**Palletizing robot arm with stand and carton gripper**

**Who and why**
- A rental firm places these units in bottling halls for months at a time. Operators change often, crashes happen, and an idle unit earns nothing.

**The work**
- Lifts two cartons at once, side by side, from a roller conveyor. Each is 335 x 360 x 365 mm, weighs 29 kg and holds soft water bags. Across the conveyor they measure 360 mm.
- Rollers: 38 mm diameter, 80 mm pitch; side frames 20 mm below their tops.
- Rated load at the tool flange: 160 kg, gripper included.
- Hand centre 1,100 to 2,200 mm from the turning axis; carton undersides 150 to 1,800 mm above the floor.
- Arm and hand each turn 270°.
- 400 full-load cycles an hour, repeating within ±2 mm.
- 7,000 hours at full load before overhaul.

**Fit**
- Footprint within 2,100 x 1,800 mm, with a lane 1,000 mm wide and 600 mm high through the stand for a low conveyor.
- At most 1,500 kg with stand and gripper.
- Tool flange to ISO 9409-1-100-6-M8, since renters bring other grippers.
- M16 floor anchors; three-phase 200 V, 6 kW; air at 0.5 MPa.
- 0 to 40 °C, damp, card dust, burst bags; no hosing.

**Safety and abuse**
- The load stays up if any part of the lifting drive's transmission breaks.
- After an axis runs into its end at full speed, only cheap parts need renewal, on site.

**Business**
- 300 a year; build cost at most €25,000 without the control cabinet.
- The maker builds handling machinery, with its own fabrication, machining, painting and assembly. Its suppliers offer castings, forgings, extrusions, mouldings, formed plastics, gears, heat treatment, electronics and catalogue drives.

The designer's answer:

**What the load does to the drives**

Two cartons weigh 58 kg, so a 160 kg flange rating leaves about 100 kg for the gripper. At 2,200 mm the rated load alone makes 160 x 9.81 x 2.2 = 3.5 kN m about a shoulder, before the arm's weight or any acceleration.

A jointed arm with gearboxes at shoulder and elbow needs two large reducers for that, and the price aim speaks against them. A gantry needs posts outside the pallets, far beyond the footprint. I choose a pantograph worked by two ball-screw slides in a turning housing. One slide moves the hand in and out, the other up and down, each in a straight line.

The ratio is 6. Slide travels of 250 and 460 mm give the wrist 6 x 250 = 1,500 mm of reach and 5 x 460 = 2,300 mm of height. A ratio of 4 would need 375 and 767 mm, and a much taller housing. A ratio of 8 would multiply the lift force by 7/5 and magnify screw errors more. The hand runs from 938 to 2,438 mm radius.

The rated load pulls the lift slide with 5 x 160 x 9.81 = 7.8 kN. With the arm's own weight I estimate up to 15 kN. A 28.4 N m servo, a 2:1 belt and a 20 mm lead give 28.4 x 2 x 2π / 0.020 x 0.9 = 16 kN rated, and the drive peaks at 40 kN. The reach slide gets 10.5 kN rated and 25 kN peak. Swinging at 4 m/s at full reach asks 6 x 160 x 4² / 2.44 = 6.3 kN for the load, and I estimate 13 to 15 kN with the arm. That lies above the rating but within the peak.

**Screws that cannot sit in the middle**

The rear arm leans back through the middle of the housing, so both screws stand 230 mm to the right. On the lift, 15 kN x 230 / 152 puts 23 kN of side load on each pair of blocks. It therefore runs on size 35 roller blocks, with shoulders on beds and carriage. The reach slide has ball blocks: its side load comes to 30 kN, but only while the arm swings fast. A bar ties the walls' tops together. What stays open is a lift nut that tilts, by my estimate 2 to 4 mrad where screw makers advise 0.5.

The load pulls the lift slide upward, so its fixed bearings are at the bottom and the screw is in tension. Four angular-contact bearings sit there, three of them sharing the arm's weight. A 70 N m brake on the screw's top end holds 70 x 2π / 0.020 = 22 kN, so with the brakes shut a broken belt doesn't drop the load.

**Links and a level hand**

The rear arm is 125 mm square S355 tube with a 4.5 mm wall. Lifting at 3 m/s², the load puts 160 x 12.8 = 2.05 kN across its top pin. At the tube's lower end, 910 mm away, that is 1.9 kN m and 23 MPa of bending stress. The forearm is folded from 4 mm sheet in two halves, 180 mm deep at the elbow and 110 mm at its ends, where a constant tube would carry that depth all the way. A strap inside carries the top flange's pull over the hump.

All main pivots use 40 mm pins in opposed 32008 taper bearings with lip seals. End caps clamp each bearing stack solid. Two rods and a crank keep the wrist level; a driven tilt axis would add a motor and its mass at the worst radius. The upper rod has threads of two pitches, so one turn changes its length by 1 mm and trims the level.

**Turning, with the cables inside**

A sealed slewing ring with a 400 mm raceway carries weight and tilt. A hollow ratio-100 reducer turns the arm: 1,470 N m rated, 3,675 N m peak. Its fixed shaft is held through a 2 mm steel disc, which takes torque but yields in tilt, so the two bearings don't fight.

Since 270° is enough, the loom and air hose rise through the hollow shaft and twist there, without slip rings. Up the arm they follow the levelling rods in a conduit, which parts from the base loom at plugs under the left cover. A worn arm loom comes off without touching the base.

**Crashes**

Rubber throws the energy back and needs stroke I don't have. On the slides I put crushable aluminium honeycomb rings rated 85 kN. I estimate 1.1 kJ at worst, more than half of it in the arm and its drive, so a ring crushes about 1.1 / 85 = 13 mm, and some 3 mm more where the load drives it on. The drives' own peak force leaves it whole.

For the swing, a steel pin 280 mm from the axis bends along its tapered neck and is then drawn out and renewed. It is rated 4 kJ. Loaded at 1,640 mm radius I estimate 926 kg m², which at 140°/s is 2.8 kJ. Loaded at full reach the same speed would give 5 kJ, so the controller holds the hand to 4 m/s there, 94°/s, and monitors that limit: above it, the drives are cut.

**Holding soft cartons**

Suction on damp card over moving water bags is a poor bet. I clamp from the sides with an 80 mm cylinder: 2,260 N, and at a friction of 0.3 two faces hold 1,356 N. Lifting at 3 m/s² asks 58 x 12.8 = 742 N, and together with the 4² / 1.64 = 9.8 m/s² of the fastest swing 58 x 16.1 = 934 N. Seven tines, 32 mm wide at 80 mm pitch, slip under the edge as a catch. They pass the 42 mm gaps between rollers with 5 mm each side. They withdraw before the jaw opens. Plates and slotted profiles in aluminium keep the gripper to 59 kg.

**Making 300 a year**

Cost settles the processes. Base, turntable and carriages are sand-cast iron, because a pattern pays at this volume and they need thick, stiff seats. The frame is mostly laser-cut plate, welded first and then machined at rail beds and screw seats, so weld distortion is cut away. Wrist and yoke are sand-cast aluminium. The side covers are vacuum-formed ABS; injection tools this large would not pay. Motors, reducers, screws, rails, bearings and cylinders are catalogue parts.

The stand is 125 x 6 mm square tube. Its top beams leave 713 mm beneath, and the feet stand 1,169 mm apart.

**Putting it together**

The stand is anchored first. Ring, turntable and reducer go on the base, then the base on the deck with four M20 bolts. The welded frame follows, then belts, motors, screws and slides. The swing motor is lowered in with the reach slide wound back. Links, levelling rods, wrist and gripper come next, and the covers last. Once its hose and cable are freed, eight M8 screws release the gripper; a spigot and a dowel put it back one way only.

**Check against the brief**

The model doesn't yet show the changes called for below: it still has the stand's legs in their wide position, and it lacks the stiffening behind the rings, the cures for the lift nut's tilt and the motors' heat, a wrist stop, the lift carriage's own brake, the splash-proof plugs, the closed box for the junction board and the fence.

- Cartons and rollers: met on size and clamp force; grip on damp card, and on two cartons of unequal width, to be tested.
- 160 kg at the flange: met on the drives' peak forces. The reach motor works above its rating in part of each cycle, so its heating is to be tested.
- Reach: met, 938 to 2,438 mm. Height: the travel takes carton undersides from the floor to 2,150 mm, but the lowest poses at short reach are barred because the gripper would strike the stand. Missed there; pallets must stand further out. Can the buyer accept that, or must the stand's legs be drawn in and the anchors worked out again? Across the lane they can come in by only (1,169 - 1,000) / 2 = 84 mm a side, so whether the gripper then clears them is to be checked.
- Turning: met, 330° for arm and hand.
- 400 cycles an hour: to be tested; I estimate 500.
- ±2 mm: to be tested; I expect ±0.5 mm from ground screws and preloaded pivots.
- 7,000 hours: to be tested. The tilted lift nut is the weak spot, at an estimated 8,300 hours. Before release a stiffer carriage, or a nut seat that yields, must bring its tilt down to the advised 0.5 mrad; the choice is to be worked out. So is the fatigue of the arms' welds over 7,000 x 400 = 2.8 million cycles.
- Footprint: met, 1,860 x 1,609 mm. Lane: met, 1,169 x 713 mm.
- Mass: met, I estimate about 1,330 kg.
- Flange: met on bolt circle, pilot and dowel; screw heads in the recess leave room for a spigot 7 mm long at most. If the standard allows a longer one, which is to be checked, the recess must be deepened. Anchors: met on size, eight M16; the pull on them is to be worked out.
- Air at 0.5 MPa and 200 V: met. 6 kW: to be tested; the motors' ratings add up to 11 kW, so it holds only as an average over the cycle. How far the controller must cap the peaks is to be worked out.
- 0 to 40 °C, damp, dust and burst bags: missed in part. Heat isn't shown: servo motors are commonly rated for air at 40 °C, and under the covers it gets hotter, so a fan or a lower rating is to be worked out. The pivot bearings are sealed and most steel is painted. The housing has an open slot and vents, where bare rails and ball screws would rust, so these are ordered with thin dense chrome plating, and the gripper's rails too. How they last is to be tested. But a splash can reach the plugs under the left cover and the bare junction board beside them. Before release the plugs must be of a splash-proof kind and the board must sit in a closed box; room for the larger plugs and the box's cable entries are to be worked out.
- Load held after a transmission failure: met for a broken belt or pulley while the brakes are shut. In motion the arm sinks until the controller notices that the lift motor has lost its load and shuts the screw's brake: to be tested. A failed screw or nut is not covered: missed. Before release the lift carriage needs a spring-closed brake of its own that holds it to the frame without screw or nut. The blocks' travel leaves no length of rail for it to clamp, so its place is to be found; the drop before it grips is to be tested.
- Crash: missed in part. Pin and rings are cheap, but an end block must be lined up again, the frame may take a small set, and rails, belts, thrust bearings and swing reducer need inspection. The wrist has no stop: past its end it winds up the gripper's hose and cable, so it needs one with a cheap part that yields, yet to be designed. Before release the frame must be stiffened behind the rings, so that their 85 kN leaves no set. They push 120 mm to the side of the right wall's middle and bend it with 85 x 0.12 = 10 kN m; the ribs that take this are to be worked out. The cartons may fall. An interlocked fence that stops a carton thrown at the arm's full speed must therefore surround its reach in every hall before the arm runs there. Like the pallets, it stands outside the unit's footprint; its panels are to be worked out. One crash test for each axis is due.
- €25,000: not costed. Belt-driven screws, welded plate, formed covers and catalogue drives serve it.
- 300 a year: the processes are chosen for it.

design.py (build123d, millimetres) builds the pieces and their assembly, and ends with product, the parts list, where each made piece names the folder of its shop programs. Its other words: bodies: what moves as one, the first standing still; joins: how the copies of a body hold; joints: a tree, each at 0 in the pose drawn; stops: copies that meet at the end of a range; loops: pins that close a linkage; couples: gears, screws, belts and cables; order: each copy with the way it comes from, and how far; show: about six seconds of the product at work; stands: false if it is held, hung or bolted down; mounted: what a wall, door or bench holds; yearly: how many are made in a year; spec: the ratings, loads, sizes and flows of such a product; drives: what moves each axis; tools: tool points with their payload; harnesses: wires and cables with their ends, holds and runs, cut to length; tolerances: datums, sizes and fits that matter, by piece. Part 1 of 6:

FILE: design.py
"""Four-axis pantograph palletizer on its bridge stand, with a carton clamp."""

import math
from functools import cache

from build123d import *


SWING = 215.5  # the arm's bearing from +x
SWING_ZERO = 225  # the middle of the swing lies on the base's diagonal
REACH_AT, LIFT_AT = 167, 547  # pin D ahead of the swing axis, pin A above the frame's underside

# Stand
DECK_Z, DECK_T, DECK_Y = 850, 12, 430
STAND_TUBE, STAND_WALL, STAND_Y, BEAM_CAP_T = 125, 6, 757, 3
STAND_X = (-940, 700)
TIE_TUBE, TIE_WALL, TIE_Z = 75, 4, 60
FOOT, FOOT_T, ANCHOR_AT = 220, 15, 87
BOLT_BLOCK = (90, 110, 25)
DECK_BOLT = (-350, -330)

# Base and swing drive
BASE, BASE_CORNER, BASE_H, BASE_BOLT_AT = 620, 110, 165, 230
BASE_WALL, BASE_ROOF, BASE_RIB, STOP_BOSS = 14, 20, 190, 100
STOCK, DRAFT = 4, 1  # machining stock and draft of the iron castings
RING_SEAT, RING_D, RING_RACE, RING_BORE, RING_H, RING_STEP = 168, 507, 400, 293, 50, 10
RING_OUTER_PCD, RING_INNER_PCD, RING_BOLTS = 467, 333, 20
RING_SPIGOT, RING_SPIGOT_TOP = RING_RACE + 1.9, RING_SEAT + 4  # centres the outer ring
OUTPUT_SEAT, OUTPUT_D, OUTPUT_PCD, OUTPUT_BOLTS, OUTPUT_RIM = 215, 220, 160, 8, 3
DISC_D, DISC_T, DISC_PCD, DISC_BOLTS, DISC_SEAT, DISC_RECESS = 380, 2, 356, 12, 163, 384
CASE_D, CASE_FLANGE, CASE_FLANGE_T, CASE_PCD, CASE_BOLTS, INPUT_X = 240, 280, 25, 260, 12, 90
PINION_TEETH, CENTRE_TEETH, SPUR_Z, CENTRE_HUB, CENTRE_HUB_Z = 30, 90, (27.5, 49.5), 96, (4, 53)  # the reducer's spur stage
TABLE_D, TABLE_H, TABLE_SPIGOT, TABLE_PILOT = 376, 62, 5, RING_BORE - 0.06
CABLE_BORE, ROOF_BORE, BOSS_TOP = 80, 330, RING_SPIGOT_TOP + 2
SOCKET_Y, SOCKET_Z, SOCKET_PLATE, SOCKET_WINDOW, SOCKET_SCREWS = 306, 74, (270, 112), (226, 84), (248, 92)
PANEL_SOCKETS, UNION_AT = [((-54, 4), 108, 130), ((76, 4), 60, 83)], (23, -30)  # housings 24 B and 10 B: place, cut-out and screw pitch
SOCKET_W, SOCKET_ROWS, SOCKET_PLATE_T = 35, 32, 5
SWING_HALF, STOP_R, SWING_BUFFER = 165, 280, (30, 70, 35)  # the dog meets the buffer 3.7 degrees past the travel
STOP_SOCKET, STOP_DEPTH, STOP_VENT, STOP_FIT, STOP_BAND = 50, 140, 10, 0.04, 20  # only a band at the top of the stop's shank is tight
STOP_ROOT, STOP_SUNK, STOP_NECK_Z, STOP_H, STOP_DRILL = 42, 29, 67, 103, 49
STOP_POINT = STOP_DEPTH + (STOP_DRILL - STOP_VENT) / 2 / math.tan(math.radians(118 / 2))  # the stop seats in the cone that the drill leaves

# Pantograph; from here on x runs along the arm, y to its left, z up from the frame's underside
RATIO, MAIN_ARM, FOREARM = 6, 1125, 1400
A_X, D_Z = -150, 565
REACH_TRAVEL, LIFT_TRAVEL = (8, 258), (325, 785)
AB, TAIL = MAIN_ARM / (RATIO - 1), FOREARM / (RATIO - 1)
REAR_ARM = AB + MAIN_ARM
CRANK, CRANK_FRONT, CRANK_REAR = 200, 50, 145

# Turning frame
FLOOR_X, FLOOR_Y, PLATE_T, FLOOR_STOCK, SPOT = (-435, 290), 250, 20, 2, 1
WALL_Y, WALL_T, RIB_T = 103, 15, 12
WALL_OUT = WALL_Y + WALL_T
LEDGE_Z, ARCH_Z, COLUMN_R, COLUMN_UNDERCUT = 160, 60, 30, 20
DRIVE_GUSSET, DRIVE_GUSSET_TOE, DRIVE_GUSSET_Z, DRIVE_NECK_R, DRIVE_SHOULDER_Z = (345, 170), 20, 328, 15, 408
FRAME_X = (-500, 350)
CROSS_H, CROSS_POSTS = 190, (160, 130)
CROSS_AT = [(FRAME_X[1] - RIB_T, 295), (FRAME_X[0], 295), (FRAME_X[0], 590)]
DOG_X, DOG_TONGUE, DOG_T, DOG_L, DOG_TOE = (200, 285), (208, 268), 40, 56, (305, 36)
SWING_SWITCHES, SWING_SWITCH_Z = [(270, 49), (270, -49)], (-18, 42)  # they see the stop's tip 2 degrees past the travel
JACK_BAR_X, JACK_RISE, JACK_L, NUT_BAR = 122, 13, 45, (170, 28, 15)
COVER_POSTS, POST_D, POST_STUD, POST_THREAD = [(-440, 690), (-455, 277), (170, 277)], 20, 12, 16
POST_SPIGOT, POST_HOLE, COVER_PLAY = 13, 14, 0.06
CLAMP_X, CLAMP_Z, CLAMP_PITCH, CLAMP_H = -30, 260, 52, 50

# Slides
RAIL_Y, GUIDE_H, BLOCK_HOLES = 135, 55, 50
BED_W, BED_T, BED_SHOULDER, BIG_RAIL, ROLLER_RAIL = 60, 20, 5, (34, 29), (34, 30.2)
REACH_RAIL, REACH_RAIL_HOLES, REACH_RAIL_MID = 490, (6, 80), 110  # holes: count and pitch
LIFT_RAIL, LIFT_RAIL_HOLES, LIFT_RAIL_MID, LIFT_BED_L, LIFT_SHOULDER_L = 770, (19, 40), 550, 760, 580
REACH_LUG, LIFT_LUG = 100, 120  # height of the pins over the runner blocks
REACH_BLOCKS, LIFT_BLOCKS = (-81, 35), (-74, 78)
REACH_NUT, LIFT_NUT, NUT_SEAT_T = -66, 77, 40  # faces that the nuts' flanges bear on
CARRIAGE_Y, REACH_CARRIAGE_T, LIFT_CARRIAGE_T, BLOCK_SEAT, SEAT_Y = 171, 25, 40, 19, 178
NUT_EAR, NUT_EAR_ROOT, NUT_FACE_TOP = (44, 90, 8), 7, -12  # the nut's seat is faced clear of the ear's root
LAND_Y, LAND_H = 99.95, 2.4  # between the runner blocks: it takes the side load that the offset screw makes
REACH_BED, LIFT_BED = D_Z - REACH_LUG - GUIDE_H, A_X - LIFT_LUG - GUIDE_H
SCREW_D, LEAD, SCREW_Y, SCREW_DROP = 40, 20, -230, 60
REACH_SCREW_Z, LIFT_SCREW_X = D_Z - REACH_LUG - SCREW_DROP, A_X - LIFT_LUG - SCREW_DROP
REACH_THREAD, LIFT_THREAD = 416, 626  # past each end of travel: the switch at 1, the buffer at 2; a buffer holds the drive's force, crushes if struck at speed, and is then renewed
NEAR_BUFFER, FAR_BUFFER = (42, 62, 33), (65, 80, 40)  # one meets the nut's flange; the other goes over the nut and meets the carriage
THRUST_W, THRUST_ROWS, THRUST_SUNK, LID_NIP = 16, (2, 4), 20, 0.5  # three of the lift's four bearings share the arm's weight
NUT_D, NUT_PCD, NUT_FLANGE_T, NUT_ANGLES = 63, 78, 15, (-30, 0, 30, 150, 180, 210)
HOUSING_D, HOUSING_FLANGE, HOUSING_SPOT, HOUSING_PCD, LID_T, LID_SEAT = 78, 114, 118, 94, 14, 5.5
END_BEARING_D, END_BEARING_LIP, END_JOURNAL = 52, 46, 25.01
END_FOOT, END_FOOT_X, END_FOOT_Y, END_BLOCK_SCREWS, END_PAD = 60, (20, 92), 58, (44, 54), (72, 90, 10)
END_WEB, END_NECK_R, END_SCREW_D, END_SCREW_HOLE = 20, 8, 16, 17.5  # the end block's web and screws bear the far buffer as it crushes
BRAKE_D, BRAKE_L, BRAKE_PCD, BRAKE_KEY_Z = 112, 50, 98, 20
FLAG_SCREWS, FLAG_W, FLAG_Z, SWITCH_DROP, SWITCH_PITCH = 20, 30, 12, 100, 28

# Motors and belts
MOTOR, MOTOR_SPIGOT, MOTOR_SEAT, MOTOR_PCD, MOTOR_FLANGE_T = 180, 114.3, 114.35, 200, 18
MOTOR_SHORT, MOTOR_LONG = 170, 195
MOTOR_Z, REACH_MOTOR_X, REACH_MOTOR_Y = 140, -134, -211
REACH_BED_L = 2 * (REACH_RAIL_MID - REACH_MOTOR_X)  # the right bed butts on the drive plate
SWING_CENTRES, SCREW_CENTRES = 151.7, 237.3  # belts 560 and 816 long
BELT_PITCH, PULLEY_W, PULLEY_DROP = 8, 38, 60
MOTOR_TEETH, SWING_TEETH, SCREW_TEETH = 28, 36, 56
SWING_RATIO, WRIST_RATIO = 100, 81
SWING_MOTOR_X = INPUT_X + SWING_CENTRES
REACH_BELT_LEAN = math.degrees(math.asin((REACH_MOTOR_Y - SCREW_Y) / SCREW_CENTRES))
LIFT_BELT_LEAN = math.degrees(math.acos(-SCREW_Y / SCREW_CENTRES))
REACH_MOTOR_Z = REACH_SCREW_Z - SCREW_CENTRES * math.cos(math.radians(REACH_BELT_LEAN))
LIFT_MOTOR_X = LIFT_SCREW_X - SCREW_CENTRES * math.sin(math.radians(LIFT_BELT_LEAN))
POWER_SOCKET, ENCODER_SOCKET, SOCKET_RISE = (-62, 30), (0, 52), 28
MOTOR_PLATE_L, MOTOR_PLATE_SCREWS, MOTOR_PLATE_Y = 190, 80, WALL_Y - 2  # shims fill the gap to the welded walls

# Housing
HOUSING = [(-455, -14), (290, -14), (390, 200), (390, 490), (-120, 955), (-450, 955), (-540, 850), (-540, 200)]
SLOT_Y, COVER_Y, COVER_T, COVER_R, COVER_DRAFT = 125, 320, 4, 20, 3
FACETS = [(310, 205), None, (258, 185), (255, 150), (255, 115), (265, 70), (270, 55), None]  # along each edge: where the facet starts, and its inset
GROOVES = (248, 306, 364, 422)
GROOVE = [(0, 7, 0), (4, 5.9, 27), (8, 3.4, 32), (12, 1.3, 21), (17, 0, 10), (23, -1, 9)]  # from its middle: distance, depth and slope
NOTCH_Y, NOTCH_REAR, NOTCH_FRONT = 222, -400, 140  # its front edge is measured up the slope
TABLE_NOTCH = (160, 200)
LOUVRES, LOUVRE_X, LOUVRE = (60, 98, 136), -50, (250, 16)
PANEL_T, NOSE_TOP, REAR_TOP, SEAM = 2, 457, 735, 4
NOSE_VENT, NOSE_VENTS = (120, 6), (225, 265, 305, 345)
SLOT_COVER_X, SLOT_COVER_SCREWS, COVER_BAR_X = (40, 350), 120, 70
COVER_BAR_EDGES = (45, 135)  # the frame screws and the swing motor are lowered in ahead of it

# Links and pivots
ARM_TUBE, ARM_WALL, ARM_R = 125, 4.5, 12
CHEEK_T, CHEEK_L, CHEEK_R, CHEEK_BEVEL, CHEEK_TOE, FORK_DEPTH = 25, 325, 6, 60, 8, 215
FOOT_MITRE, FOOT_AT = 38, 122  # the main arm's tube is cut back behind, for the short link
GAP_Y = ARM_TUBE / 2
CHEEK_Y, FORK_FACE, FORK_FACE_L, FORK_RAMP = GAP_Y + CHEEK_T, 64.6, 40, 2  # forks are milled inside after welding, 0.2 wider than the bearing stack
PIN_D, CAP_D, CAP_T, CAP_SPIGOT = 40, 80, 8, 3
TAPER_D, TAPER_W, CONE_RIB, LIP_D, SPACER_D, SPACER_L, SEAL_W = 68, 19, 47, 60, 50, 12, 7  # 32008 bearings
TAPER_SEAT, YOKE_BORE = 67.96, 46.985  # P7 and N7 seats
NARROW_SEAT, WIDE_SEAT, SEAT_DEPTH = 2.5, 33.5, 27  # shoulders from the middle of a lug and of a boss
EYE_R, EYE_FACE, EYE_SPOT_D, LINK_TUBE = 50, NARROW_SEAT + SEAT_DEPTH, 138, (76, 8)
LINK_SPOT, LINK_SPOT_D = (-45, -24), 80  # from pin D: room on the lug for the short link at full reach
FOREARM_W, FOREARM_T, FOREARM_END, FOREARM_HUMP = 100, 4, 55, 125
STRAP_W, STRAP_LEG = 80, 70
LINK_EYE, LINK_WAIST, LINK_T, LINK_WEB, LINK_WALL = 96, 64, 30, 50, 4
HUB_Y, HUB_D, HUB_SEAT = 121, 90, 90.1
CRANK_Y, UPPER_ROD_Y, LOWER_ROD_Y = 124, 100, 168  # the lower rod passes outside the lift rail
ROD_D, ROD_WALL, ROD_START, ROD_END_W, ROD_PIN_D, LUG_T = 28, 5, 52, 48, 20, 14
ROD_THREAD, ROD_PITCH, ROD_RING_W, PIN_THREAD, PIN_FIT, PIN_FLATS, YOKE_SPACER_D = 40, 1.5, 25, 24, 0.02, 24, 27
YOKE_BEARING_D, YOKE_BEARING_W, YOKE_LIP, YOKE_EYE = 47, 20.6, 41, 33  # 3204 bearings
LEVEL_SCREWS, LEVEL_SEAT = (-112, -85, -58), 23
YOKE_Y, YOKE_BAR, YOKE_BOSS, YOKE_T, YOKE_SEAT, YOKE_RELIEF = (92, 119), (80, 130), 150, 34, 96.5, 6

# Wrist: heights from pin F
WRIST_X, HAND_Z = 140, -175
DRUM_R, DRUM_Z, DRUM_REAR, EAR_Y = 92, (-75, 61), -58, 57.5
WRIST_FLOOR, WRIST_PILOT, WRIST_CASE, WRIST_PCD, WRIST_BOLTS = (-50, -38), 130, 159, 146, 12
WRIST_SPIGOT, WRIST_MOTOR_PCD, WRIST_SEAT, WRIST_THROAT, WRIST_CAP_D = 70, 90, 88, -95, 58
WRIST_RING, WRIST_RING_Z = (126, 2.5), -68  # keeps the reducer's grease in
EAR_HOLES = [(PIN_D, CAP_D + 2), (ROD_PIN_D, 64)]  # bore and spot face
LID_SCREWS, GLAND_PLATE_SCREWS, LID_SPLIT, GLAND_AT = [(-50, -56), (66, -53), (85, 0)], [(-50, 56), (66, 53), (82, 22)], 14, (48, 34)
SUPPORT_AT, SUPPORT_D, SUPPORT_SEAT, SUPPORT_WALL, SUPPORT_BEND = (82, -70, -5), 22, 22.25, 3, 45
SUPPORT_PATH = [(0, 0, 0), (0, 0, 170), (23, 26, 260), (36, 26, 385), (43, -40, 500), (51, -122, 430), (52, -126, 385)]
HAND_PORT_Z = -8
FLANGE_D, FLANGE_T, FLANGE_PCD, FLANGE_PILOT, OUTPUT_SCREWS = 125, 29, 100, 63, 42  # ISO 9409-1-100-6-M8
FLANGE_RECESS, FLANGE_RIM, DOWEL_DEPTH, DOWEL_SLIP = 17, 3, 10, 8.1  # the screws' heads leave 7 of the recess free
ADAPTER_D, ADAPTER_H, ADAPTER_T, ADAPTER_PCD = 256, 26, 13, 224
ADAPTER_SPIGOT, HAND_PILOT = 6, 50

# Gripper: from the middle of the top plate's face
TOP_PLATE, TOP_T = (360, 460), 12
PROFILE, PROFILE_HOLLOW, BEAM_X, BEAM_L, BEAM_SCREWS = 30, (20, 9, 2), 170, 770, (-210, -170, -60, 60, 170, 210)
JAW_GUIDE_H, JAW_GUIDE_HOLES, FORK_GUIDE_HOLES, HAND_RAIL_PITCH = 40, (35, 50), (32, 50), 60
JAW_RAIL, JAW_RAIL_Y, JAW_BLOCK_Y = 220, 165, 133
JAW_W, JAW_Z, JAW_T, JAW_SHOULDER, PAD_T, PAD_TOP = 620, (-575, -105), 10, (100, 58), 6, -178
JAW_ANGLE, JAW_SCREWS = (105, 65, 12, 400), (-180, -75, 75, 180)
JAW_ROOT = 8  # the radius inside the jaw angle
PLUNGERS = [(side * x, z) for side in (-1, 1) for x, z in ((170, -320), (170, -468), (250, -468))]
HANGER, HANGER_Y, HANGER_SCREWS = (140, 200, 20, 100), 290, (66, 44)
HANGER_ROOT = 8  # the radius inside the hanger
RAM_Z, RAM_BORE, RAM_ROD, RAM_HOLES, CLAMP_STROKE = -163, 80, 25, 72, 50
CLAMP_JOINT_L, FORK_JOINT_L = 32, 16  # floating joints on the piston rods, between their faces
CLAMP_JOINT, FORK_JOINT = (12, 18, 15, 38, 22), (6, 9, 9, 20, 13)  # thread, stud, depth of the tapped end, the case's diameter and length
STAY_D, STAY_THREADS = 38, (24, 38)
FORK_X, FORK_Y, FORK_Z, FORK_TRAVEL, FORK_BLOCK_Y, FORK_BEAM = 112, -350, (-490, -42), (-45, 80), -184, 255
FORK_BAR_Z, FINGER_BAR, GUSSET_T = -232, 600, 4
GUSSET_HOLES = [(0, -25), (0, -70), (40, 0), (88, 0)]
BRACE, BRACE_T, BRACE_FOOT, BRACE_SCREW = (35, 60, 82), 20, 8, 71
FINGERS, FINGER_PITCH, FINGER_W, FINGER_T, FINGER_DROP, FINGER_REACH, FINGER_SCREWS = 7, 80, 32, 6, 99, 180, 14
FINGER_TIP, FINGER_BEVEL = 1.5, 12
FORK_RAM_Y, FORK_RAM_FEET = 20, (60, 110)
VALVE_PLATE, VALVE_AT, VALVE_SCREWS = (150, 84), (250, -190), (70, 56)
CARTON, CARTON_Z = (335, 360, 365), -580

# Standard parts: pitch, cap head diameter, key size, and hexagon across flats
THREAD = {3: (0.5, 5.5, 2.5, 5.5), 4: (0.7, 7, 3, 7), 5: (0.8, 8.5, 4, 8), 6: (1, 10, 5, 10), 8: (1.25, 13, 6, 13),
          10: (1.5, 16, 8, 16), 12: (1.75, 18, 10, 18), 16: (2, 24, 14, 24), 20: (2.5, 30, 17, 30)}
LEAD_IN = 0.8
EDGE_BREAK, BRUSH_BREAK = 0.5, 0.3  # on cut edges that a hand meets: milled or ground, and brushed
TOOLING_D = 6.8  # holes by which castings and plates are screwed to the mill's table

ABOVE, BELOW = (Align.CENTER, Align.CENTER, Align.MIN), (Align.CENTER, Align.CENTER, Align.MAX)
LEFT, RIGHT, AHEAD, BACK, DOWN = Rot(-90, 0, 0), Rot(90, 0, 0), Rot(0, 90, 0), Rot(0, -90, 0), Rot(180, 0, 0)  # where a piece's z points


def polar(length, angle):
    return length * math.cos(math.radians(angle)), length * math.sin(math.radians(angle))


def circle_of(pcd, count, first=0):
    return [polar(pcd / 2, first + 360 * k / count) for k in range(count)]


def corners(width, height, x=0, y=0):
    return [(x + i * width / 2, y + j * height / 2) for i in (-1, 1) for j in (-1, 1)]


def row(count, pitch):
    return [(k - (count - 1) / 2) * pitch for k in range(count)]


def arm_way(length, angle):
    x, z = polar(length, angle)
    return Vector(x, 0, z)


PIN_A, PIN_D_AT = Vector(A_X, 0, LIFT_AT), Vector(REACH_AT, 0, D_Z)
SPAN = (PIN_D_AT - PIN_A).length
SPAN_ANGLE = math.degrees(math.atan2(D_Z - LIFT_AT, REACH_AT - A_X))
ARM_ANGLE = SPAN_ANGLE + math.degrees(math.acos((AB**2 + SPAN**2 - TAIL**2) / (2 * AB * SPAN)))
FOREARM_ANGLE = SPAN_ANGLE - math.degrees(math.acos((TAIL**2 + SPAN**2 - AB**2) / (2 * TAIL * SPAN)))
PIN = {"A": PIN_A, "B": PIN_A + arm_way(AB, ARM_ANGLE), "C": PIN_A + arm_way(REAR_ARM, ARM_ANGLE), "D": PIN_D_AT}
PIN["E"] = PIN["D"] + arm_way(MAIN_ARM, ARM_ANGLE)
PIN["F"] = PIN["E"] + arm_way(FOREARM, FOREARM_ANGLE)
PIN["G"], PIN["K"] = (PIN[k] + arm_way(CRANK, CRANK_FRONT) for k in "EF")
PIN["H"], PIN["J"] = (PIN[k] + arm_way(CRANK, CRANK_REAR) for k in "ED")

RING_INNER_HOLES = circle_of(RING_INNER_PCD, RING_BOLTS, 9)
TABLE_SCREWS = RING_INNER_HOLES[2::5]  # these four lie under the frame's walls, and hold the turntable alone
FRAME_SCREWS = [p for p in RING_INNER_HOLES if p not in TABLE_SCREWS]
MOTOR_HOLES = circle_of(MOTOR_PCD, 4, 45)
HOUSING_HOLES = circle_of(HOUSING_PCD, 6)
NUT_HOLES = [polar(NUT_PCD / 2, a) for a in NUT_ANGLES]
DISC_HOLES, OUTPUT_HOLES, BRAKE_HOLES = circle_of(DISC_PCD, DISC_BOLTS), circle_of(OUTPUT_PCD, OUTPUT_BOLTS), circle_of(BRAKE_PCD, 4, 45)
REACH_SWITCHES = [(x + REACH_BLOCKS[1] + over, D_Z - REACH_LUG - SWITCH_DROP) for x, over in zip(REACH_TRAVEL, (-25, 25))]
LIFT_SWITCHES = [(A_X - LIFT_LUG - SWITCH_DROP, z - LIFT_BLOCKS[1] + over) for z, over in zip(LIFT_TRAVEL, (-25, 25))]
SWITCH_HOLES = [(x + k, z + k) for x, z in REACH_SWITCHES + LIFT_SWITCHES for k in row(2, SWITCH_PITCH)]
SHOULDERS = [rows * THRUST_W - THRUST_SUNK for rows in THRUST_ROWS]  # of the screws, over their drive plates
END_BLOCK_X, END_BLOCK_Z = REACH_MOTOR_X + SHOULDERS[0] + REACH_THREAD, MOTOR_Z + SHOULDERS[1] + LIFT_THREAD
END_SOLE = (sum(END_FOOT_X) / 2, -SCREW_Y - WALL_OUT - END_PAD[2], (PLATE_T - END_FOOT) / 2)
END_SCREWS, END_DOWELS = corners(*END_BLOCK_SCREWS), [(x, 0) for x in row(2, END_BLOCK_SCREWS[0])]
END_PADS = [Pos(END_BLOCK_X + END_SOLE[2], REACH_SCREW_Z - END_SOLE[0]) * Rot(0, 0, 90), Pos(LIFT_SCREW_X - END_SOLE[0], END_BLOCK_Z + END_SOLE[2])]  # on the side wall
END_BLOCK_HOLES, END_DOWEL_HOLES = ([tuple((pad * Pos(p)).position)[:2] for pad in END_PADS for p in points] for points in (END_SCREWS, END_DOWELS))
LIFT_JACK = (LIFT_MOTOR_X - 20, MOTOR_Z + JACK_RISE)
JAW_Y = CARTON[1] / 2 + PAD_T
BEAM_Z, JAW_TOP = -TOP_T - 2 * PROFILE, -TOP_T - 2 * PROFILE - JAW_GUIDE_H
FORK_BEAM_Z = FORK_Z[1] - PROFILE / 2
HANGER_HOLES = corners(*HANGER_SCREWS, 0, 100)
FORK_RAM_HOLES = corners(*FORK_RAM_FEET, 0, FORK_RAM_Y + 65)
SENSORS = [(-66, -216), (-66, 70)]  # they look down: one sees the open jaw, the other the carton

# Wiring
BOARD, BOARD_T, BOARD_AT, BOARD_HOLES, BOARD_RISE = (100, 70), 1.6, (262, 217), (90, 60), 10
CELL_PEGS = [(-41.2, 4), (5.25, -8)]
WALL_TIES = [(-120, 105, 180), (-300, 132, 180), (-412, 200, 90), (-412, 420, 90), (-400, 620, 90), (140, 175, 0), (275, 290, 90), (150, 362, 180)]  # x, z, heading
BRAKE_TIES, SWING_LEAD_HOLE = [*WALL_TIES[3:5], (-450, 765, 90)], (280, 85)  # these ties are on the right wall
CROSS_TIES = [(82, y) for y in (-82, 58)]  # on the lower rear cross plate, for the cable of the lift brake
FLOOR_TIE = (281, -8)  # keeps a switch lead under the swing belt
TIE_HOLES, TIE_BRIDGE = [(x, z) for x, z, _ in WALL_TIES + BRAKE_TIES[2:]], (12, 8)
LOOM_D, CONDUIT_D, BRACKET, BRACKET_CLAMP = 26, 24, (70, 180, 10), 70
CONDUIT_AT, CONDUIT_POST, EARTH_AT, FRAME_EARTH = (-75, 275), 50, (-24, 0), (310, 168)
CONDUIT_POSTS = [(CONDUIT_AT[0] + k, CONDUIT_AT[1]) for k in row(2, CLAMP_PITCH)]
CLAMP_HOLES = [(0, y) for y in row(2, CLAMP_PITCH)]
CLIP_OFF, CLIPS_AT = 62, (785, 230)


# ---------------------------------------------------------------- features

def tap_drill(d):
    return round(d - THREAD[d][0] + 0.01, 1)


def drill(points, d, depth, on=Location()):
    """Holes down from the plane z = 0 of the place named by on."""
    with Locations(*[on * Pos(*p) for p in points]):
        Cylinder(d / 2, depth, align=BELOW, mode=Mode.SUBTRACT)


def tap(points, d, depth, on=Location()):
    """Blind threads, drilled three pitches deeper."""
    drill(points, d, depth, on)
    drill(points, tap_drill(d), depth + 3 * THREAD[d][0], on)


def sink(points, d, depth=LEAD_IN, on=Location()):
    """A 45 degree mouth on holes of diameter d."""
    with Locations(*[on * Pos(*p) for p in points]):
        Cone(d / 2, d / 2 + depth, depth, align=BELOW, mode=Mode.SUBTRACT)


def rod(d, z0, z1, on=Location(), mode=Mode.ADD):
    with Locations(on * Pos(0, 0, z0)):
        Cylinder(d / 2, z1 - z0, align=ABOVE, mode=mode)


def block(x, y, z, mode=Mode.ADD):
    """A box between two values on each axis."""
    with Locations((sum(x) / 2, sum(y) / 2, sum(z) / 2)):
        Box(abs(x[1] - x[0]), abs(y[1] - y[0]), abs(z[1] - z[0]), mode=mode)


def outline(points, radius=0):
    """A polygon with rounded corners, facing up."""
    turn = sum(a[0] * b[1] - b[0] * a[1] for a, b in zip(points, [*points[1:], points[0]]))
    with BuildSketch() as sketch:
        Polygon(*(points if turn > 0 else points[::-1]), align=None)
        if radius:
            fillet(sketch.vertices(), radius)
    return sketch.sketch


def wrap(circles):
    """The outline of a band round circles (x, y, r), listed anticlockwise."""
    points = []
    for (x0, y0, r0), (x1, y1, r1) in zip(circles, [*circles[1:], circles[0]]):
        angle = math.degrees(math.atan2(y1 - y0, x1 - x0) - math.acos((r0 - r1) / math.hypot(x1 - x0, y1 - y0)))
        points.append((Vector(x0, y0) + polar(r0, angle), Vector(x1, y1) + polar(r1, angle)))
    with BuildSketch() as sketch:
        with BuildLine():
            for (a, b), (c, _) in zip(points, [*points[1:], points[0]]):
                Line(a, b)
                TangentArc(b, c, tangent=b - a)
        make_face()
    return sketch.sketch


def turned(points, on=Location(), mode=Mode.ADD):
    """Revolves a profile of (diameter, z) about z."""
    revolve(on * (Plane.XZ * outline([(d / 2, z) for d, z in points])), Axis(on), mode=mode)


def level(part, z):
    """The edges that lie at that height."""
    return part.edges().filter_by(Plane.XY).filter_by_position(Axis.Z, z - 0.01, z + 0.01)


def rims(part, axis=Axis.Z):
    """The outer edges of the first and the last face along an axis."""
    faces = part.faces().filter_by(axis).sort_by(axis)
    return faces[0].outer_wire().edges() + faces[-1].outer_wire().edges()


def rims_broken(blank, size=EDGE_BREAK, axis=Axis.Z):
    with BuildPart() as part:
        add(blank)
        chamfer(rims(part, axis), size)
    return part.part


def cut_edges(panel):
    """The edges along a panel's outline and holes, on both its sides."""
    across = panel.edges().filter_by(lambda edge: abs(edge.length - PANEL_T) < 0.001)
    return [edge for face in panel.faces() if set(face.edges()) & set(across) for edge in face.edges() - across]


def roots(part, z):
    """The inside corners at that height."""
    return level(part, z).filter_by(Edge.is_interior)


def hexagon(flats, z0, z1, on=Location(), mode=Mode.ADD):
    extrude(on * Pos(0, 0, z0) * outline(circle_of(flats / math.cos(math.pi / 6), 6)), z1 - z0, mode=mode)


def square_tube(side, wall, radius, length):
    with BuildPart() as part:
        with BuildSketch():
            RectangleRounded(side, side, radius)
            RectangleRounded(side - 2 * wall, side - 2 * wall, radius - wall, mode=Mode.SUBTRACT)
        extrude(amount=length)
    return part.part


def plate(width, height, thickness, radius, *holes):
    """A rectangle with round corners, and holes given as (diameter, points)."""
    with BuildPart() as part:
        with BuildSketch():
            RectangleRounded(width, height, radius)
        extrude(amount=thickness)
        for d, points in holes:
            drill(points, d, thickness, Pos(0, 0, thickness))
    return part.part


def folded(points, thickness, radius=None):
    """The section of a sheet whose outside runs anticlockwise through points; the usual inner radius is its thickness."""
    corner, radius = [Vector(p) for p in points], radius or thickness
    inward = [Vector(0, 0, 1).cross(b - a).normalized() for a, b in zip(corner, corner[1:])]
    inner = [p + (m + n) * (thickness / (1 + m.dot(n))) for p, m, n in zip(corner, [inward[0], *inward], [*inward, inward[-1]])]
    with BuildSketch() as sketch:
        with BuildLine():
            FilletPolyline(*corner, radius=radius + thickness)
            FilletPolyline(*inner, radius=radius)
            Line(corner[0], inner[0])
            Line(corner[-1], inner[-1])
        make_face()
    return sketch.sketch


def bent(points, radius, d, wall=0):
    with BuildPart() as part:
        with BuildLine() as path:
            FilletPolyline(*points, radius=radius)
        with BuildSketch(Plane(points[0], z_dir=Vector(points[1]) - Vector(points[0]))):
            Circle(d / 2)
            if wall:
                Circle(d / 2 - wall, mode=Mode.SUBTRACT)
        sweep(path=path.wire())
    return part.part


CENTRE = [(0, 0)]


# ---------------------------------------------------------------- stand

STAND_SPAN = STAND_X[1] - STAND_X[0] - STAND_TUBE
BEAM_AXIS_Z = DECK_Z - DECK_T - STAND_TUBE / 2
LEGS = [(x, side * (STAND_Y - STAND_TUBE / 2)) for x in STAND_X for side in (-1, 1)]
BASE_BOLTS = corners(2 * BASE_BOLT_AT, 2 * BASE_BOLT_AT)
ANCHORS = [(ANCHOR_AT, ANCHOR_AT), (-ANCHOR_AT, -ANCHOR_AT)]


def make_stand_leg():
    return rims_broken(square_tube(STAND_TUBE, STAND_WALL, 2 * STAND_WALL, DECK_Z - DECK_T - STAND_TUBE - FOOT_T))


def make_stand_beam():
    return rims_broken(square_tube(STAND_TUBE, STAND_WALL, 2 * STAND_WALL, STAND_SPAN))


def make_deck_beam():
    """Two lie across the stand under the base's bolts"""
    length = 2 * (DECK_Y - STAND_TUBE)
    tube = rims_broken(square_tube(STAND_TUBE, STAND_WALL, 2 * STAND_WALL, length))
    with BuildPart() as part:
        add(tube)
        drill([(0, z) for z in row(2, 2 * BASE_BOLT_AT)], 22, STAND_WALL, Pos(0, -STAND_TUBE / 2, length / 2) * RIGHT)
    return part.part


def make_bolt_block():
    """Welded into the end of a deck beam, it takes a base bolt"""
    return plate(*BOLT_BLOCK, 4, (20, CENTRE))


def make_floor_tie():
    return square_tube(TIE_TUBE, TIE_WALL, 2 * TIE_WALL, STAND_SPAN)


def make_tube_cap():
    return plate(STAND_TUBE - 4, STAND_TUBE - 4, BEAM_CAP_T, 10, (4, [(0, -48)]))  # with a vent for welding


def make_stand_foot():
    return plate(FOOT, FOOT, FOOT_T, 12, (18, ANCHORS), (20, CENTRE))


def make_deck():
    with BuildPart() as part:
        with BuildSketch() as sketch:
            with Locations((sum(STAND_X) / 2, 0)):
                Rectangle(STAND_SPAN + STAND_TUBE, 2 * DECK_Y - 4)
            with Locations(*[(x, 0) for x in STAND_X]):
                Rectangle(STAND_TUBE - 4, STAND_SPAN)
            fillet(sketch.vertices(), 6)
        extrude(amount=DECK_T)
        chamfer(level(part, DECK_T), EDGE_BREAK)  # the lower edge is welded to the beams
        drill(BASE_BOLTS, 22, DECK_T, Pos(0, 0, DECK_T))
        drill([DECK_BOLT], 10, DECK_T, Pos(0, 0, DECK_T))
    return part.part


# ---------------------------------------------------------------- base

def octagon(width, corner):
    half = width / 2
    return [(half, half - corner), (half - corner, half), (corner - half, half), (-half, half - corner),
            (-half, corner - half), (corner - half, -half), (half - corner, -half), (half, corner - half)]


@cache
def base_block():
    with BuildPart() as part:
        extrude(Pos(0, 0, -STOCK) * outline(octagon(BASE, BASE_CORNER), 16), BASE_H + STOCK, taper=DRAFT)
        fillet(part.edges().group_by(Axis.Z)[-1], 4)
    return part.part


@cache
def base_core():
    """Leaves a boss for each corner bolt, one for the swing stop, four ribs, and the connectors' window"""
    outside = base_block()
    with BuildPart() as part:
        with BuildSketch(SOCKET_FACE):
            RectangleRounded(*SOCKET_WINDOW, 12)
        extrude(amount=2 * BASE_WALL, both=True)
        add(outside, mode=Mode.INTERSECT)
        with BuildSketch(Pos(0, 0, -STOCK)) as sketch:
            Polygon(*octagon(BASE - 2 * BASE_WALL, BASE_CORNER - 8), align=None)
            with Locations(*BASE_BOLTS):
                Circle(28, mode=Mode.SUBTRACT)
            with Locations(STOP_CENTRE):
                Circle(STOP_BOSS / 2, mode=Mode.SUBTRACT)
            with PolarLocations(BASE_RIB + 70, 4, 45):
                Rectangle(140, 12, mode=Mode.SUBTRACT)
            fillet(sketch.vertices(), 5.5)
        extrude(amount=BASE_H - BASE_ROOF + STOCK, taper=1.2)
        fillet(level(part, BASE_H - BASE_ROOF), 4)
        roof = BASE_H - BASE_ROOF
        turned([(0, roof), (ROOF_BORE + 2, roof), (ROOF_BORE, BASE_H), (0, BASE_H)])
    return part.part


@cache
def base_casting():
    """Open below and in the middle, with a raised seat for the slewing ring."""
    outside, room = base_block(), base_core()
    with BuildPart() as part:
        add(outside)
        turned([(DISC_RECESS - 8, BASE_H), (RING_D + 5, BASE_H), (RING_D + 1, BOSS_TOP), (DISC_RECESS - 4, BOSS_TOP)])
        fillet(level(part, BASE_H).filter_by(Edge.is_closed), 3)
        add(room, mode=Mode.SUBTRACT)
    return part.part


BASE_SPOT, BASE_SPOT_D = BASE_H - 1.5, 42  # spot faces on the roof
RING_LAND = RING_D + 2  # the ring's seat is chamfered outside this
STOP_CENTRE, STOP_MOUTH = polar(STOP_R, SWING_ZERO - 180), RING_SEAT - BASE_H + EDGE_BREAK
STOP_AT = Pos(*STOP_CENTRE, BASE_H)
STOP_SEAT = [(0, -STOP_POINT), (STOP_VENT, -STOP_POINT), (STOP_DRILL, -STOP_DEPTH)]
BASE_TOOLING = [(270, -110), (-270, 110), (-110, -270), (-110, 270)]
SOCKET_FACE = Pos(0, SOCKET_Y, SOCKET_Z) * LEFT
SOCKET_HOLES = [p for at, _, pitch in PANEL_SOCKETS for p in corners(pitch, SOCKET_ROWS, *at)]


def make_base():
    casting = base_casting()
    with BuildPart() as part:
        add(casting)
        split(bisect_by=Plane.XY, keep=Keep.TOP)
        turned([(0, DISC_SEAT), (DISC_RECESS, DISC_SEAT), (DISC_RECESS, RING_SPIGOT_TOP), (RING_SPIGOT - 2, RING_SPIGOT_TOP), (RING_SPIGOT, RING_SPIGOT_TOP - 1),
                (RING_SPIGOT, RING_SEAT), (RING_LAND, RING_SEAT), (RING_LAND + 3, RING_SEAT - 1.5), (520, BOSS_TOP), (0, BOSS_TOP)], mode=Mode.SUBTRACT)
        drill(DISC_HOLES, 10, BASE_ROOF, Pos(0, 0, DISC_SEAT))
        drill(circle_of(RING_OUTER_PCD, RING_BOLTS), 12, 30, Pos(0, 0, RING_SEAT))
        drill(BASE_BOLTS, 22, BASE_H, Pos(0, 0, BASE_H))
        drill(BASE_TOOLING, TOOLING_D, BASE_ROOF, Pos(0, 0, BASE_H))
        sink(BASE_TOOLING, TOOLING_D, EDGE_BREAK, Pos(0, 0, BASE_H))
        drill(BASE_BOLTS, BASE_SPOT_D, 5, Pos(0, 0, BASE_SPOT + 5))
        sink(BASE_BOLTS, BASE_SPOT_D, EDGE_BREAK, Pos(0, 0, BASE_H))
        turned([*STOP_SEAT, (STOP_SOCKET, -STOP_DEPTH), (STOP_SOCKET, 0), (0, 0)], STOP_AT, Mode.SUBTRACT)
        sink([STOP_CENTRE], STOP_SOCKET, STOP_MOUTH, Pos(0, 0, RING_SEAT))
        drill(CENTRE, STOP_VENT, BASE_H, STOP_AT)
        split(bisect_by=Plane(SOCKET_FACE), keep=Keep.BOTTOM)
        drill(corners(*SOCKET_SCREWS), 6, 18, SOCKET_FACE)
    return part.part


def make_connector_plate():
    with BuildPart() as part:
        with BuildSketch():
            RectangleRounded(*SOCKET_PLATE, 11)
            for at, length, _ in PANEL_SOCKETS:
                with Locations(at):
                    RectangleRounded(length, SOCKET_W, 2, mode=Mode.SUBTRACT)
        extrude(amount=SOCKET_PLATE_T)
        for d, points in ((6.6, corners(*SOCKET_SCREWS)), (4, SOCKET_HOLES), (16, [UNION_AT])):
            drill(points, d, SOCKET_PLATE_T, Pos(0, 0, SOCKET_PLATE_T))
    return part.part


def make_loom_bracket():
    """Welded to the back of the connector plate"""
    return plate(*BRACKET, 4, (8, [(y, -BRACKET_CLAMP) for _, y in CLAMP_HOLES]), (6, [EARTH_AT]))


def make_swing_stop():
    """A crash pin, rated 4 kJ. It holds the drive's torque; struck at speed, it bends all along its tapered neck, and is drawn out and renewed with its buffer"""
    tip, band, pilot, step = SWING_BUFFER[0], STOP_SOCKET + STOP_FIT, STOP_SOCKET - STOP_FIT, -STOP_SUNK - STOP_BAND
    with BuildPart() as part:
        turned([*STOP_SEAT, (pilot, 2 - STOP_DEPTH), (pilot, step - 2), (band, step), (band, -STOP_SUNK), (STOP_ROOT, 5 - STOP_SUNK),
                (tip, STOP_NECK_Z), (tip, STOP_H - 1), (tip - 2, STOP_H), (0, STOP_H)])
    return part.part


def make_swing_dog():
    """Its tongue passes through the floor plate, and is welded above and below. Its toe keeps hold of the stop as that bends"""
    (x0, x1), (t0, t1), (toe, high), top = DOG_X, DOG_TONGUE, DOG_TOE, PLATE_T + 12
    with BuildPart() as part:
        extrude(outline([(x0, -DOG_L), (toe, -DOG_L), (toe, high - DOG_L), (x1, high - DOG_L), (x1, -FLOOR_STOCK), (t1, -FLOOR_STOCK), (t1, top), (t0, top), (t0, -FLOOR_STOCK), (x0, -FLOOR_STOCK)]), DOG_T)
    return part.part


def make_torque_disc():
    """Holds the reducer's slow shaft against turning, but gives along the axis and in tilt, so the slewing ring alone carries the arm"""
    top = Pos(0, 0, DISC_T)
    with BuildPart() as part:
        rod(DISC_D, 0, DISC_T)
        for points, d in ((CENTRE, CABLE_BORE + 20), (OUTPUT_HOLES, 17.5), (DISC_HOLES, 11)):
            drill(points, d, DISC_T, top)
    return part.part


TORQUE_HUB_H = OUTPUT_SEAT - DISC_SEAT - DISC_T


def make_torque_hub():
    """Centred on the slow shaft only: it finds its own place on the disc, and its screws are tightened last"""
    seat, top, rim = TORQUE_HUB_H, TORQUE_HUB_H + OUTPUT_RIM, OUTPUT_D + 10
    with BuildPart() as part:
        turned([(CABLE_BORE + 12, 0), (198, 0), (200, 1), (200, seat - 24), (rim, seat - 9), (rim, top), (OUTPUT_D, top), (OUTPUT_D, seat), (CABLE_BORE, seat), (CABLE_BORE, 10)])
        drill(OUTPUT_HOLES, 17.5, seat, Pos(0, 0, seat))
    return part.part


@cache
def turntable_casting():
    low = -TABLE_H - TABLE_SPIGOT - STOCK
    with BuildPart() as part:
        turned([(CASE_D - 12, STOCK), (TABLE_D, STOCK), (TABLE_D - 3, -TABLE_H - STOCK), (RING_BORE + 16, -TABLE_H - STOCK), (RING_BORE + 6, low), (CASE_D - 8, low)])
    return part.part


def make_turntable():
    casting = turntable_casting()
    with BuildPart() as part:
        add(casting)
        spigot, low = TABLE_PILOT, -TABLE_H - TABLE_SPIGOT
        turned([(CASE_D + 2, 0), (400, 0), (400, -TABLE_H), (spigot, -TABLE_H), (spigot, low + 1), (spigot - 2, low), (CASE_D, low), (CASE_D, -1)], mode=Mode.INTERSECT)
        drill(RING_INNER_HOLES, 13.5, TABLE_H)
        drill(TABLE_SCREWS, 20, 14)
        tap(circle_of(CASE_PCD, CASE_BOLTS, 15), 10, 24)
    return part.part


# ---------------------------------------------------------------- turning frame

PLATE_TOP = Pos(0, 0, PLATE_T)
FLOOR_TOOLING, SEAT_TOOLING = corners(400, 160), [(75, 15), (75, 90), (30, 90)]


def make_floor_plate():
    """Its two ends back the lower edges of nose and rear panel; its seat on the turntable is faced after welding."""
    (rear, front), thickness, under = FLOOR_X, PLATE_T + FLOOR_STOCK, Pos(0, 0, -FLOOR_STOCK)
    with BuildPart() as part:
        extrude(under * outline([(rear, -FLOOR_Y), (-225, -FLOOR_Y), (-150, -195), (130, -195), (front, -WALL_OUT - 2), (front, WALL_OUT + 2),
                                 (130, 195), (-150, 195), (rear - 20, WALL_OUT - 2), (rear - 20, 12 - WALL_OUT), (rear, -WALL_OUT - 12)], 12), thickness)
        block((DOG_TONGUE[0] - 0.5, DOG_TONGUE[1] + 0.5), row(2, DOG_T + 1), (-FLOOR_STOCK, PLATE_T), Mode.SUBTRACT)
        drill(CENTRE, TABLE_D + 4, FLOOR_STOCK)
        for points, d in ((CENTRE, CASE_FLANGE + 1), (FRAME_SCREWS, 13.5), (SWING_SWITCHES, 18.5), (FLOOR_TOOLING, TOOLING_D), ([FLOOR_TIE], 5)):
            drill(points, d, thickness, PLATE_TOP)
    return part.part

def make_side_wall():
    """Low in front under the reach rail; a column behind the lift rail, with a round relief at its foot."""
    rear, front = FRAME_X
    under, behind = REACH_BED - BED_T, LIFT_BED - BED_T
    start, top = REACH_MOTOR_X - PLATE_T - 10, LIFT_RAIL_MID + LIFT_RAIL / 2
    shape = outline([(FLOOR_X[0], PLATE_T), (-110, PLATE_T), (-90, ARCH_Z), (90, ARCH_Z), (110, PLATE_T), (FLOOR_X[1], PLATE_T), (front, 150), (front, under), (start, under),
                     (start, 220), (start - 60, LEDGE_Z), (behind, LEDGE_Z), (behind, top), (-440, top), (rear, 715), (rear, 125), (-468, 38)], 4)
    with BuildPart() as part:
        with BuildSketch():
            add(shape)
            with Locations((behind - COLUMN_UNDERCUT + COLUMN_R, LEDGE_Z + COLUMN_R)):
                Rectangle(COLUMN_R, COLUMN_R, align=Align.MAX)
                Circle(COLUMN_R, mode=Mode.SUBTRACT)
            with Locations((48, 235)):
                RectangleRounded(144, 200, 20, mode=Mode.SUBTRACT)  # cable window
            with Locations((-358, MOTOR_Z - PULLEY_DROP)):
                SlotOverall(144, 44, mode=Mode.SUBTRACT)  # the lift belt passes here
            for (x, _), radius in ((POWER_SOCKET, 29), (ENCODER_SOCKET, 20)):
                with Locations((LIFT_MOTOR_X + x, MOTOR_Z + MOTOR_LONG + SOCKET_RISE)):
                    Circle(radius, mode=Mode.SUBTRACT)
            with Locations(SWING_LEAD_HOLE):
                Circle(12, mode=Mode.SUBTRACT)
            with Locations(*[(SWING_MOTOR_X + x, MOTOR_Z - PLATE_T / 2) for x in row(2, MOTOR_PLATE_SCREWS)]):
                SlotCenterToCenter(10, 11, mode=Mode.SUBTRACT)  # tensions the swing belt
        extrude(amount=WALL_T)
        chamfer(level(part, 0) + level(part, WALL_T), BRUSH_BREAK)
        face = Pos(0, 0, WALL_T)
        drill(END_BLOCK_HOLES, END_SCREW_HOLE, WALL_T, face)
        drill(END_DOWEL_HOLES, 12, WALL_T, face)
        drill(COVER_POSTS + CONDUIT_POSTS, 10, WALL_T, face)
        drill([LIFT_JACK], 8, WALL_T, face)
        drill([FRAME_EARTH], 6, WALL_T, face)
        drill(SWITCH_HOLES + TIE_HOLES, 5, WALL_T, face)
        drill(corners(*BOARD_HOLES, *BOARD_AT), 3, WALL_T, face)
    return part.part


def make_cross_plate():
    blank = plate(CROSS_H, 2 * WALL_Y, RIB_T, 4, (10, corners(*CROSS_POSTS[::-1])), (120, CENTRE), (5, CROSS_TIES))
    with BuildPart() as part:
        add(blank)
        tap([(0, y) for y in row(2, SLOT_COVER_SCREWS)], 5, 10, Pos(-CROSS_H / 2, 0, RIB_T / 2) * BACK)
    return part.part


def make_clamp_bar():
    return plate(40, 2 * WALL_Y, RIB_T, 4, (8, CLAMP_HOLES))


def make_cover_bar():
    """Ties the walls' tops against the yaw that the offset reach screw makes, and carries the slot cover"""
    rear, front = (x - COVER_BAR_X for x in COVER_BAR_EDGES)
    with BuildPart() as part:
        extrude(outline([(rear, -WALL_Y), (front, -WALL_Y), (front, WALL_Y), (rear, WALL_Y)], 4), PLATE_T)
        drill(CLAMP_HOLES, 8, PLATE_T, PLATE_TOP)
    return part.part


def make_frame_rib():
    return plate(MOTOR_Z - 2 * PLATE_T, 100, RIB_T, 4)


def rail_bed(length, shoulder, holes):
    """The rail is screwed down against a shoulder on its outer side."""
    with BuildPart() as part:
        block(row(2, length), (-BED_W / 2, BIG_RAIL[0] / 2), (-BED_T, 0))
        block(row(2, shoulder), (BIG_RAIL[0] / 2, BED_W / 2), (-BED_T, BED_SHOULDER))
        drill([(x, 0) for x in row(*holes)], 8, BED_T)
    return part.part


def make_reach_bed():
    return rail_bed(REACH_BED_L, REACH_BED_L, REACH_RAIL_HOLES)


def make_lift_bed():
    """Its shoulder ends short, where the lower levelling rod passes."""
    return rail_bed(LIFT_BED_L, LIFT_SHOULDER_L, LIFT_RAIL_HOLES)


def motor_slots(angle):
    """Lets a motor slide 4 each way to tension its belt."""
    with BuildSketch() as sketch:
        SlotCenterToCenter(8, MOTOR_SPIGOT + 0.7, rotation=angle)
        with Locations(*MOTOR_HOLES):
            SlotCenterToCenter(8, 14.5, rotation=angle)
    return sketch.sketch


def housing_seat():
    drill(CENTRE, HOUSING_SPOT, SPOT, PLATE_TOP)
    drill(CENTRE, HOUSING_D, PLATE_T, PLATE_TOP)
    sink(CENTRE, HOUSING_D, on=Pos(0, 0, PLATE_T - SPOT))
    drill(HOUSING_HOLES, 8, PLATE_T, PLATE_TOP)
    drill(SEAT_TOOLING, TOOLING_D, PLATE_T, PLATE_TOP)


def make_reach_drive_plate():
    """Origin on the screw; x points down to the motor, y to the wall. Its shoulder is welded to the end of the rail bed, which shares the thrust with the gusset."""
    wall, shoulder, head = -SCREW_Y - WALL_OUT, REACH_SCREW_Z - DRIVE_SHOULDER_Z, HOUSING_FLANGE / 2
    shape = outline([(-head, -71), (335, -71), (335, wall), (shoulder, wall), (shoulder, head), (-head, head)], 6)
    with BuildPart() as part:
        with BuildSketch():
            add(shape)
            with Locations((shoulder - DRIVE_NECK_R, head + DRIVE_NECK_R)):
                Rectangle(DRIVE_NECK_R, DRIVE_NECK_R, align=(Align.MIN, Align.MAX))
                Circle(DRIVE_NECK_R, mode=Mode.SUBTRACT)
        extrude(amount=PLATE_T)
        extrude(Pos(*polar(SCREW_CENTRES, REACH_BELT_LEAN)) * motor_slots(0), PLATE_T, mode=Mode.SUBTRACT)
        housing_seat()
    return part.part


def make_drive_gusset():
    """Carries the reach screw's thrust from the drive plate along the wall; the jack screw goes in through its notch"""
    (length, width), toe = DRIVE_GUSSET, DRIVE_GUSSET_TOE
    shape = outline([(0, -RIB_T), (RIB_T, 0), (length, 0), (length, -toe), (toe, -width), (0, -width)], 4)
    with BuildPart() as part:
        with BuildSketch():
            add(shape)
            with Locations((0, REACH_MOTOR_Y + WALL_OUT)):
                SlotCenterToCenter(2 * JACK_RISE, 2 * JACK_RISE, mode=Mode.SUBTRACT)
        extrude(amount=RIB_T)
    return part.part


def make_jack_lug():
    """Welded to the reach drive plate; its screw pushes the motor along its slots."""
    return plate(2 * JACK_RISE, 40, RIB_T, 2, (8, CENTRE))


def make_motor_nut_bar():
    """Takes two bolts of a sliding motor, so that no spanner is needed behind the plate."""
    return plate(*NUT_BAR, 4, (12, [(x, 0) for x, _ in MOTOR_HOLES[:2]]))


def make_lift_bracket():
    wall = -SCREW_Y - WALL_OUT
    with BuildPart() as part:
        extrude(outline([(-108, wall), (-108, -25), (-50, -62), (50, -62), (95, 5), (95, wall)], 6), PLATE_T)
        housing_seat()
    return part.part


def make_lift_motor_shelf():
    with BuildPart() as part:
        extrude(outline([(-96, -WALL_Y), (96, -WALL_Y), (96, WALL_Y), (-96, WALL_Y)], 6), PLATE_T)
        extrude(motor_slots(90), PLATE_T, mode=Mode.SUBTRACT)
    return part.part


def make_swing_motor_plate():
    with BuildPart() as part:
        Box(MOTOR_PLATE_L, 2 * MOTOR_PLATE_Y, PLATE_T, align=ABOVE)
        drill(CENTRE, MOTOR_SEAT, PLATE_T, PLATE_TOP)
        sink(CENTRE, MOTOR_SEAT, on=PLATE_TOP)
        drill(MOTOR_HOLES, 12, PLATE_T, PLATE_TOP)
        for side in (LEFT, RIGHT):
            tap([(x, 0) for x in row(2, MOTOR_PLATE_SCREWS)], 10, 20, Pos(0, 0, PLATE_T / 2) * side * Pos(0, 0, MOTOR_PLATE_Y))
    return part.part


def make_end_pad():
    """Welded to the right wall, and faced together with the rail beds."""
    return plate(*END_PAD, 4, (END_SCREW_HOLE, END_SCREWS), (12, END_DOWELS))


def end_block_outline(radius, side, stock=0):
    (x0, x1), sole = END_FOOT_X, END_SOLE[1] + stock
    web, foot = wrap([(0, 0, radius), (x1 - 10, 46, 10), (-22, 46, 10)]), outline([(x0, 46), (x1, 46), (x1, sole), (x0, sole)])
    with BuildSketch() as sketch:
        add([web, foot])
        fillet(sketch.vertices().sort_by_distance((x0, END_FOOT_Y, 0))[0], END_NECK_R)
        if side < 0:
            mirror(about=Plane.YZ, mode=Mode.REPLACE)
    return sketch.sketch


def end_block(radius, side):
    """Holds the floating 6205 and the far buffer. It is set with the nut run up to it, then screwed tight and dowelled."""
    sole = Pos(side * END_SOLE[0], *END_SOLE[1:]) * LEFT
    with BuildPart() as part:
        extrude(Pos(0, 0, -END_FOOT) * end_block_outline(radius, side), END_FOOT + PLATE_T, dir=(0, 0, 1))
        block((-100, 100), (-radius, END_FOOT_Y), (-END_FOOT, -END_WEB), Mode.SUBTRACT)
        drill(CENTRE, FAR_BUFFER[0], END_WEB)  # room for the nut's nose
        drill(CENTRE, END_BEARING_LIP, PLATE_T, PLATE_TOP)
        drill(CENTRE, END_BEARING_D, PLATE_T - 2.3, PLATE_TOP)
        sink(CENTRE, END_BEARING_D, on=PLATE_TOP)
        tap(END_SCREWS, END_SCREW_D, 28, sole)
        drill(END_DOWELS, 12, 24, sole)
    return part.part


REACH_END, LIFT_END = (FAR_BUFFER[1] / 2, 1), (BRAKE_D / 2, -1)


def make_reach_end_block():
    return end_block(*REACH_END)


def make_lift_end_block():
    plain = end_block(*LIFT_END)
    with BuildPart() as part:
        add(plain)
        tap(BRAKE_HOLES, 6, 18, PLATE_TOP)
    return part.part


def bearing_housing(rows):
    """Takes the 7206 bearings at a screw's driven end. They stand proud of it, so that the lid nips their outer rings."""
    body, floor = HOUSING_D - 0.04, -rows * THRUST_W
    seat = floor + THRUST_SUNK - SPOT
    with BuildPart() as part:
        turned([(64, -LID_NIP), (HOUSING_FLANGE, -LID_NIP), (HOUSING_FLANGE, seat), (body, seat), (body, floor - 5), (body - 2, floor - 6), (53, floor - 6), (53, floor), (62, floor), (62, -LID_NIP - 1)])
        drill(HOUSING_HOLES, 9, -seat)
    return part.part


def make_reach_housing():
    return bearing_housing(THRUST_ROWS[0])


def make_lift_housing():
    return bearing_housing(THRUST_ROWS[1])


def make_bearing_lid():
    """Takes the screw's pull, and carries the near buffer; its screws lie sunk."""
    with BuildPart() as part:
        turned([(53, 0), (HOUSING_FLANGE, 0), (HOUSING_FLANGE, LID_T), (SCREW_D + 2, LID_T), (SCREW_D + 2, 2), (53, 2)])
        drill(HOUSING_HOLES, 9, LID_T, Pos(0, 0, LID_T))
        drill(HOUSING_HOLES, 15, LID_T - LID_SEAT, Pos(0, 0, LID_T))
    return part.part


@cache
def carriage_casting(lug, blocks, nut, thickness):
    """x along the rails, z = 0 on the runner blocks; the pivot lug stands over the origin, the nut's ear hangs on the right."""
    x0, x1 = blocks[0] - 56, blocks[1] + 56
    ear = nut - math.copysign(NUT_SEAT_T / 2 - 1.5, nut)
    relief = 0 if nut > 0 else -75  # the rear arm's cheeks and caps pass here
    parting, edge = Pos(0, 0, -STOCK), CARRIAGE_Y + 2
    plan = outline([(x0, -edge), (ear - 70, -edge), (ear - 42, -215), (ear - 32, -286), (ear + 32, -286), (ear + 42, -215), (x1, -edge), (x1, edge),
                    (x0, edge), (x0, 103), (relief, 94), (relief, -94), (x0, -103)], 8)
    with BuildPart() as eye:
        extrude(parting * outline([(-70, -34.5), (70, -34.5), (70, 34.5), (-70, 34.5)]), lug + 60, taper=DRAFT)
        extrude(Plane.XZ * wrap([(0, -STOCK, 56), (0, lug, EYE_R)]), 40, both=True, mode=Mode.INTERSECT)
    with BuildSketch() as stem:
        RectangleRounded(*NUT_EAR)
    with BuildPart() as nut_seat:
        extrude(parting * Pos(ear, SCREW_Y) * DOWN * stem.sketch, 120, taper=DRAFT)
        extrude(Plane.YZ.offset(ear) * Pos(SCREW_Y, -SCREW_DROP) * outline([(-50, 100), (-45, -50), (45, -50), (50, 100)], 24), 40, both=True, mode=Mode.INTERSECT)
    with BuildPart() as part:
        extrude(parting * plan, thickness + STOCK, taper=DRAFT)
        add(eye.part)
        fillet(part.edges().filter_by(Edge.is_interior), 5)
        add(nut_seat.part)
        fillet(roots(part, -STOCK), NUT_EAR_ROOT)
    return part.part
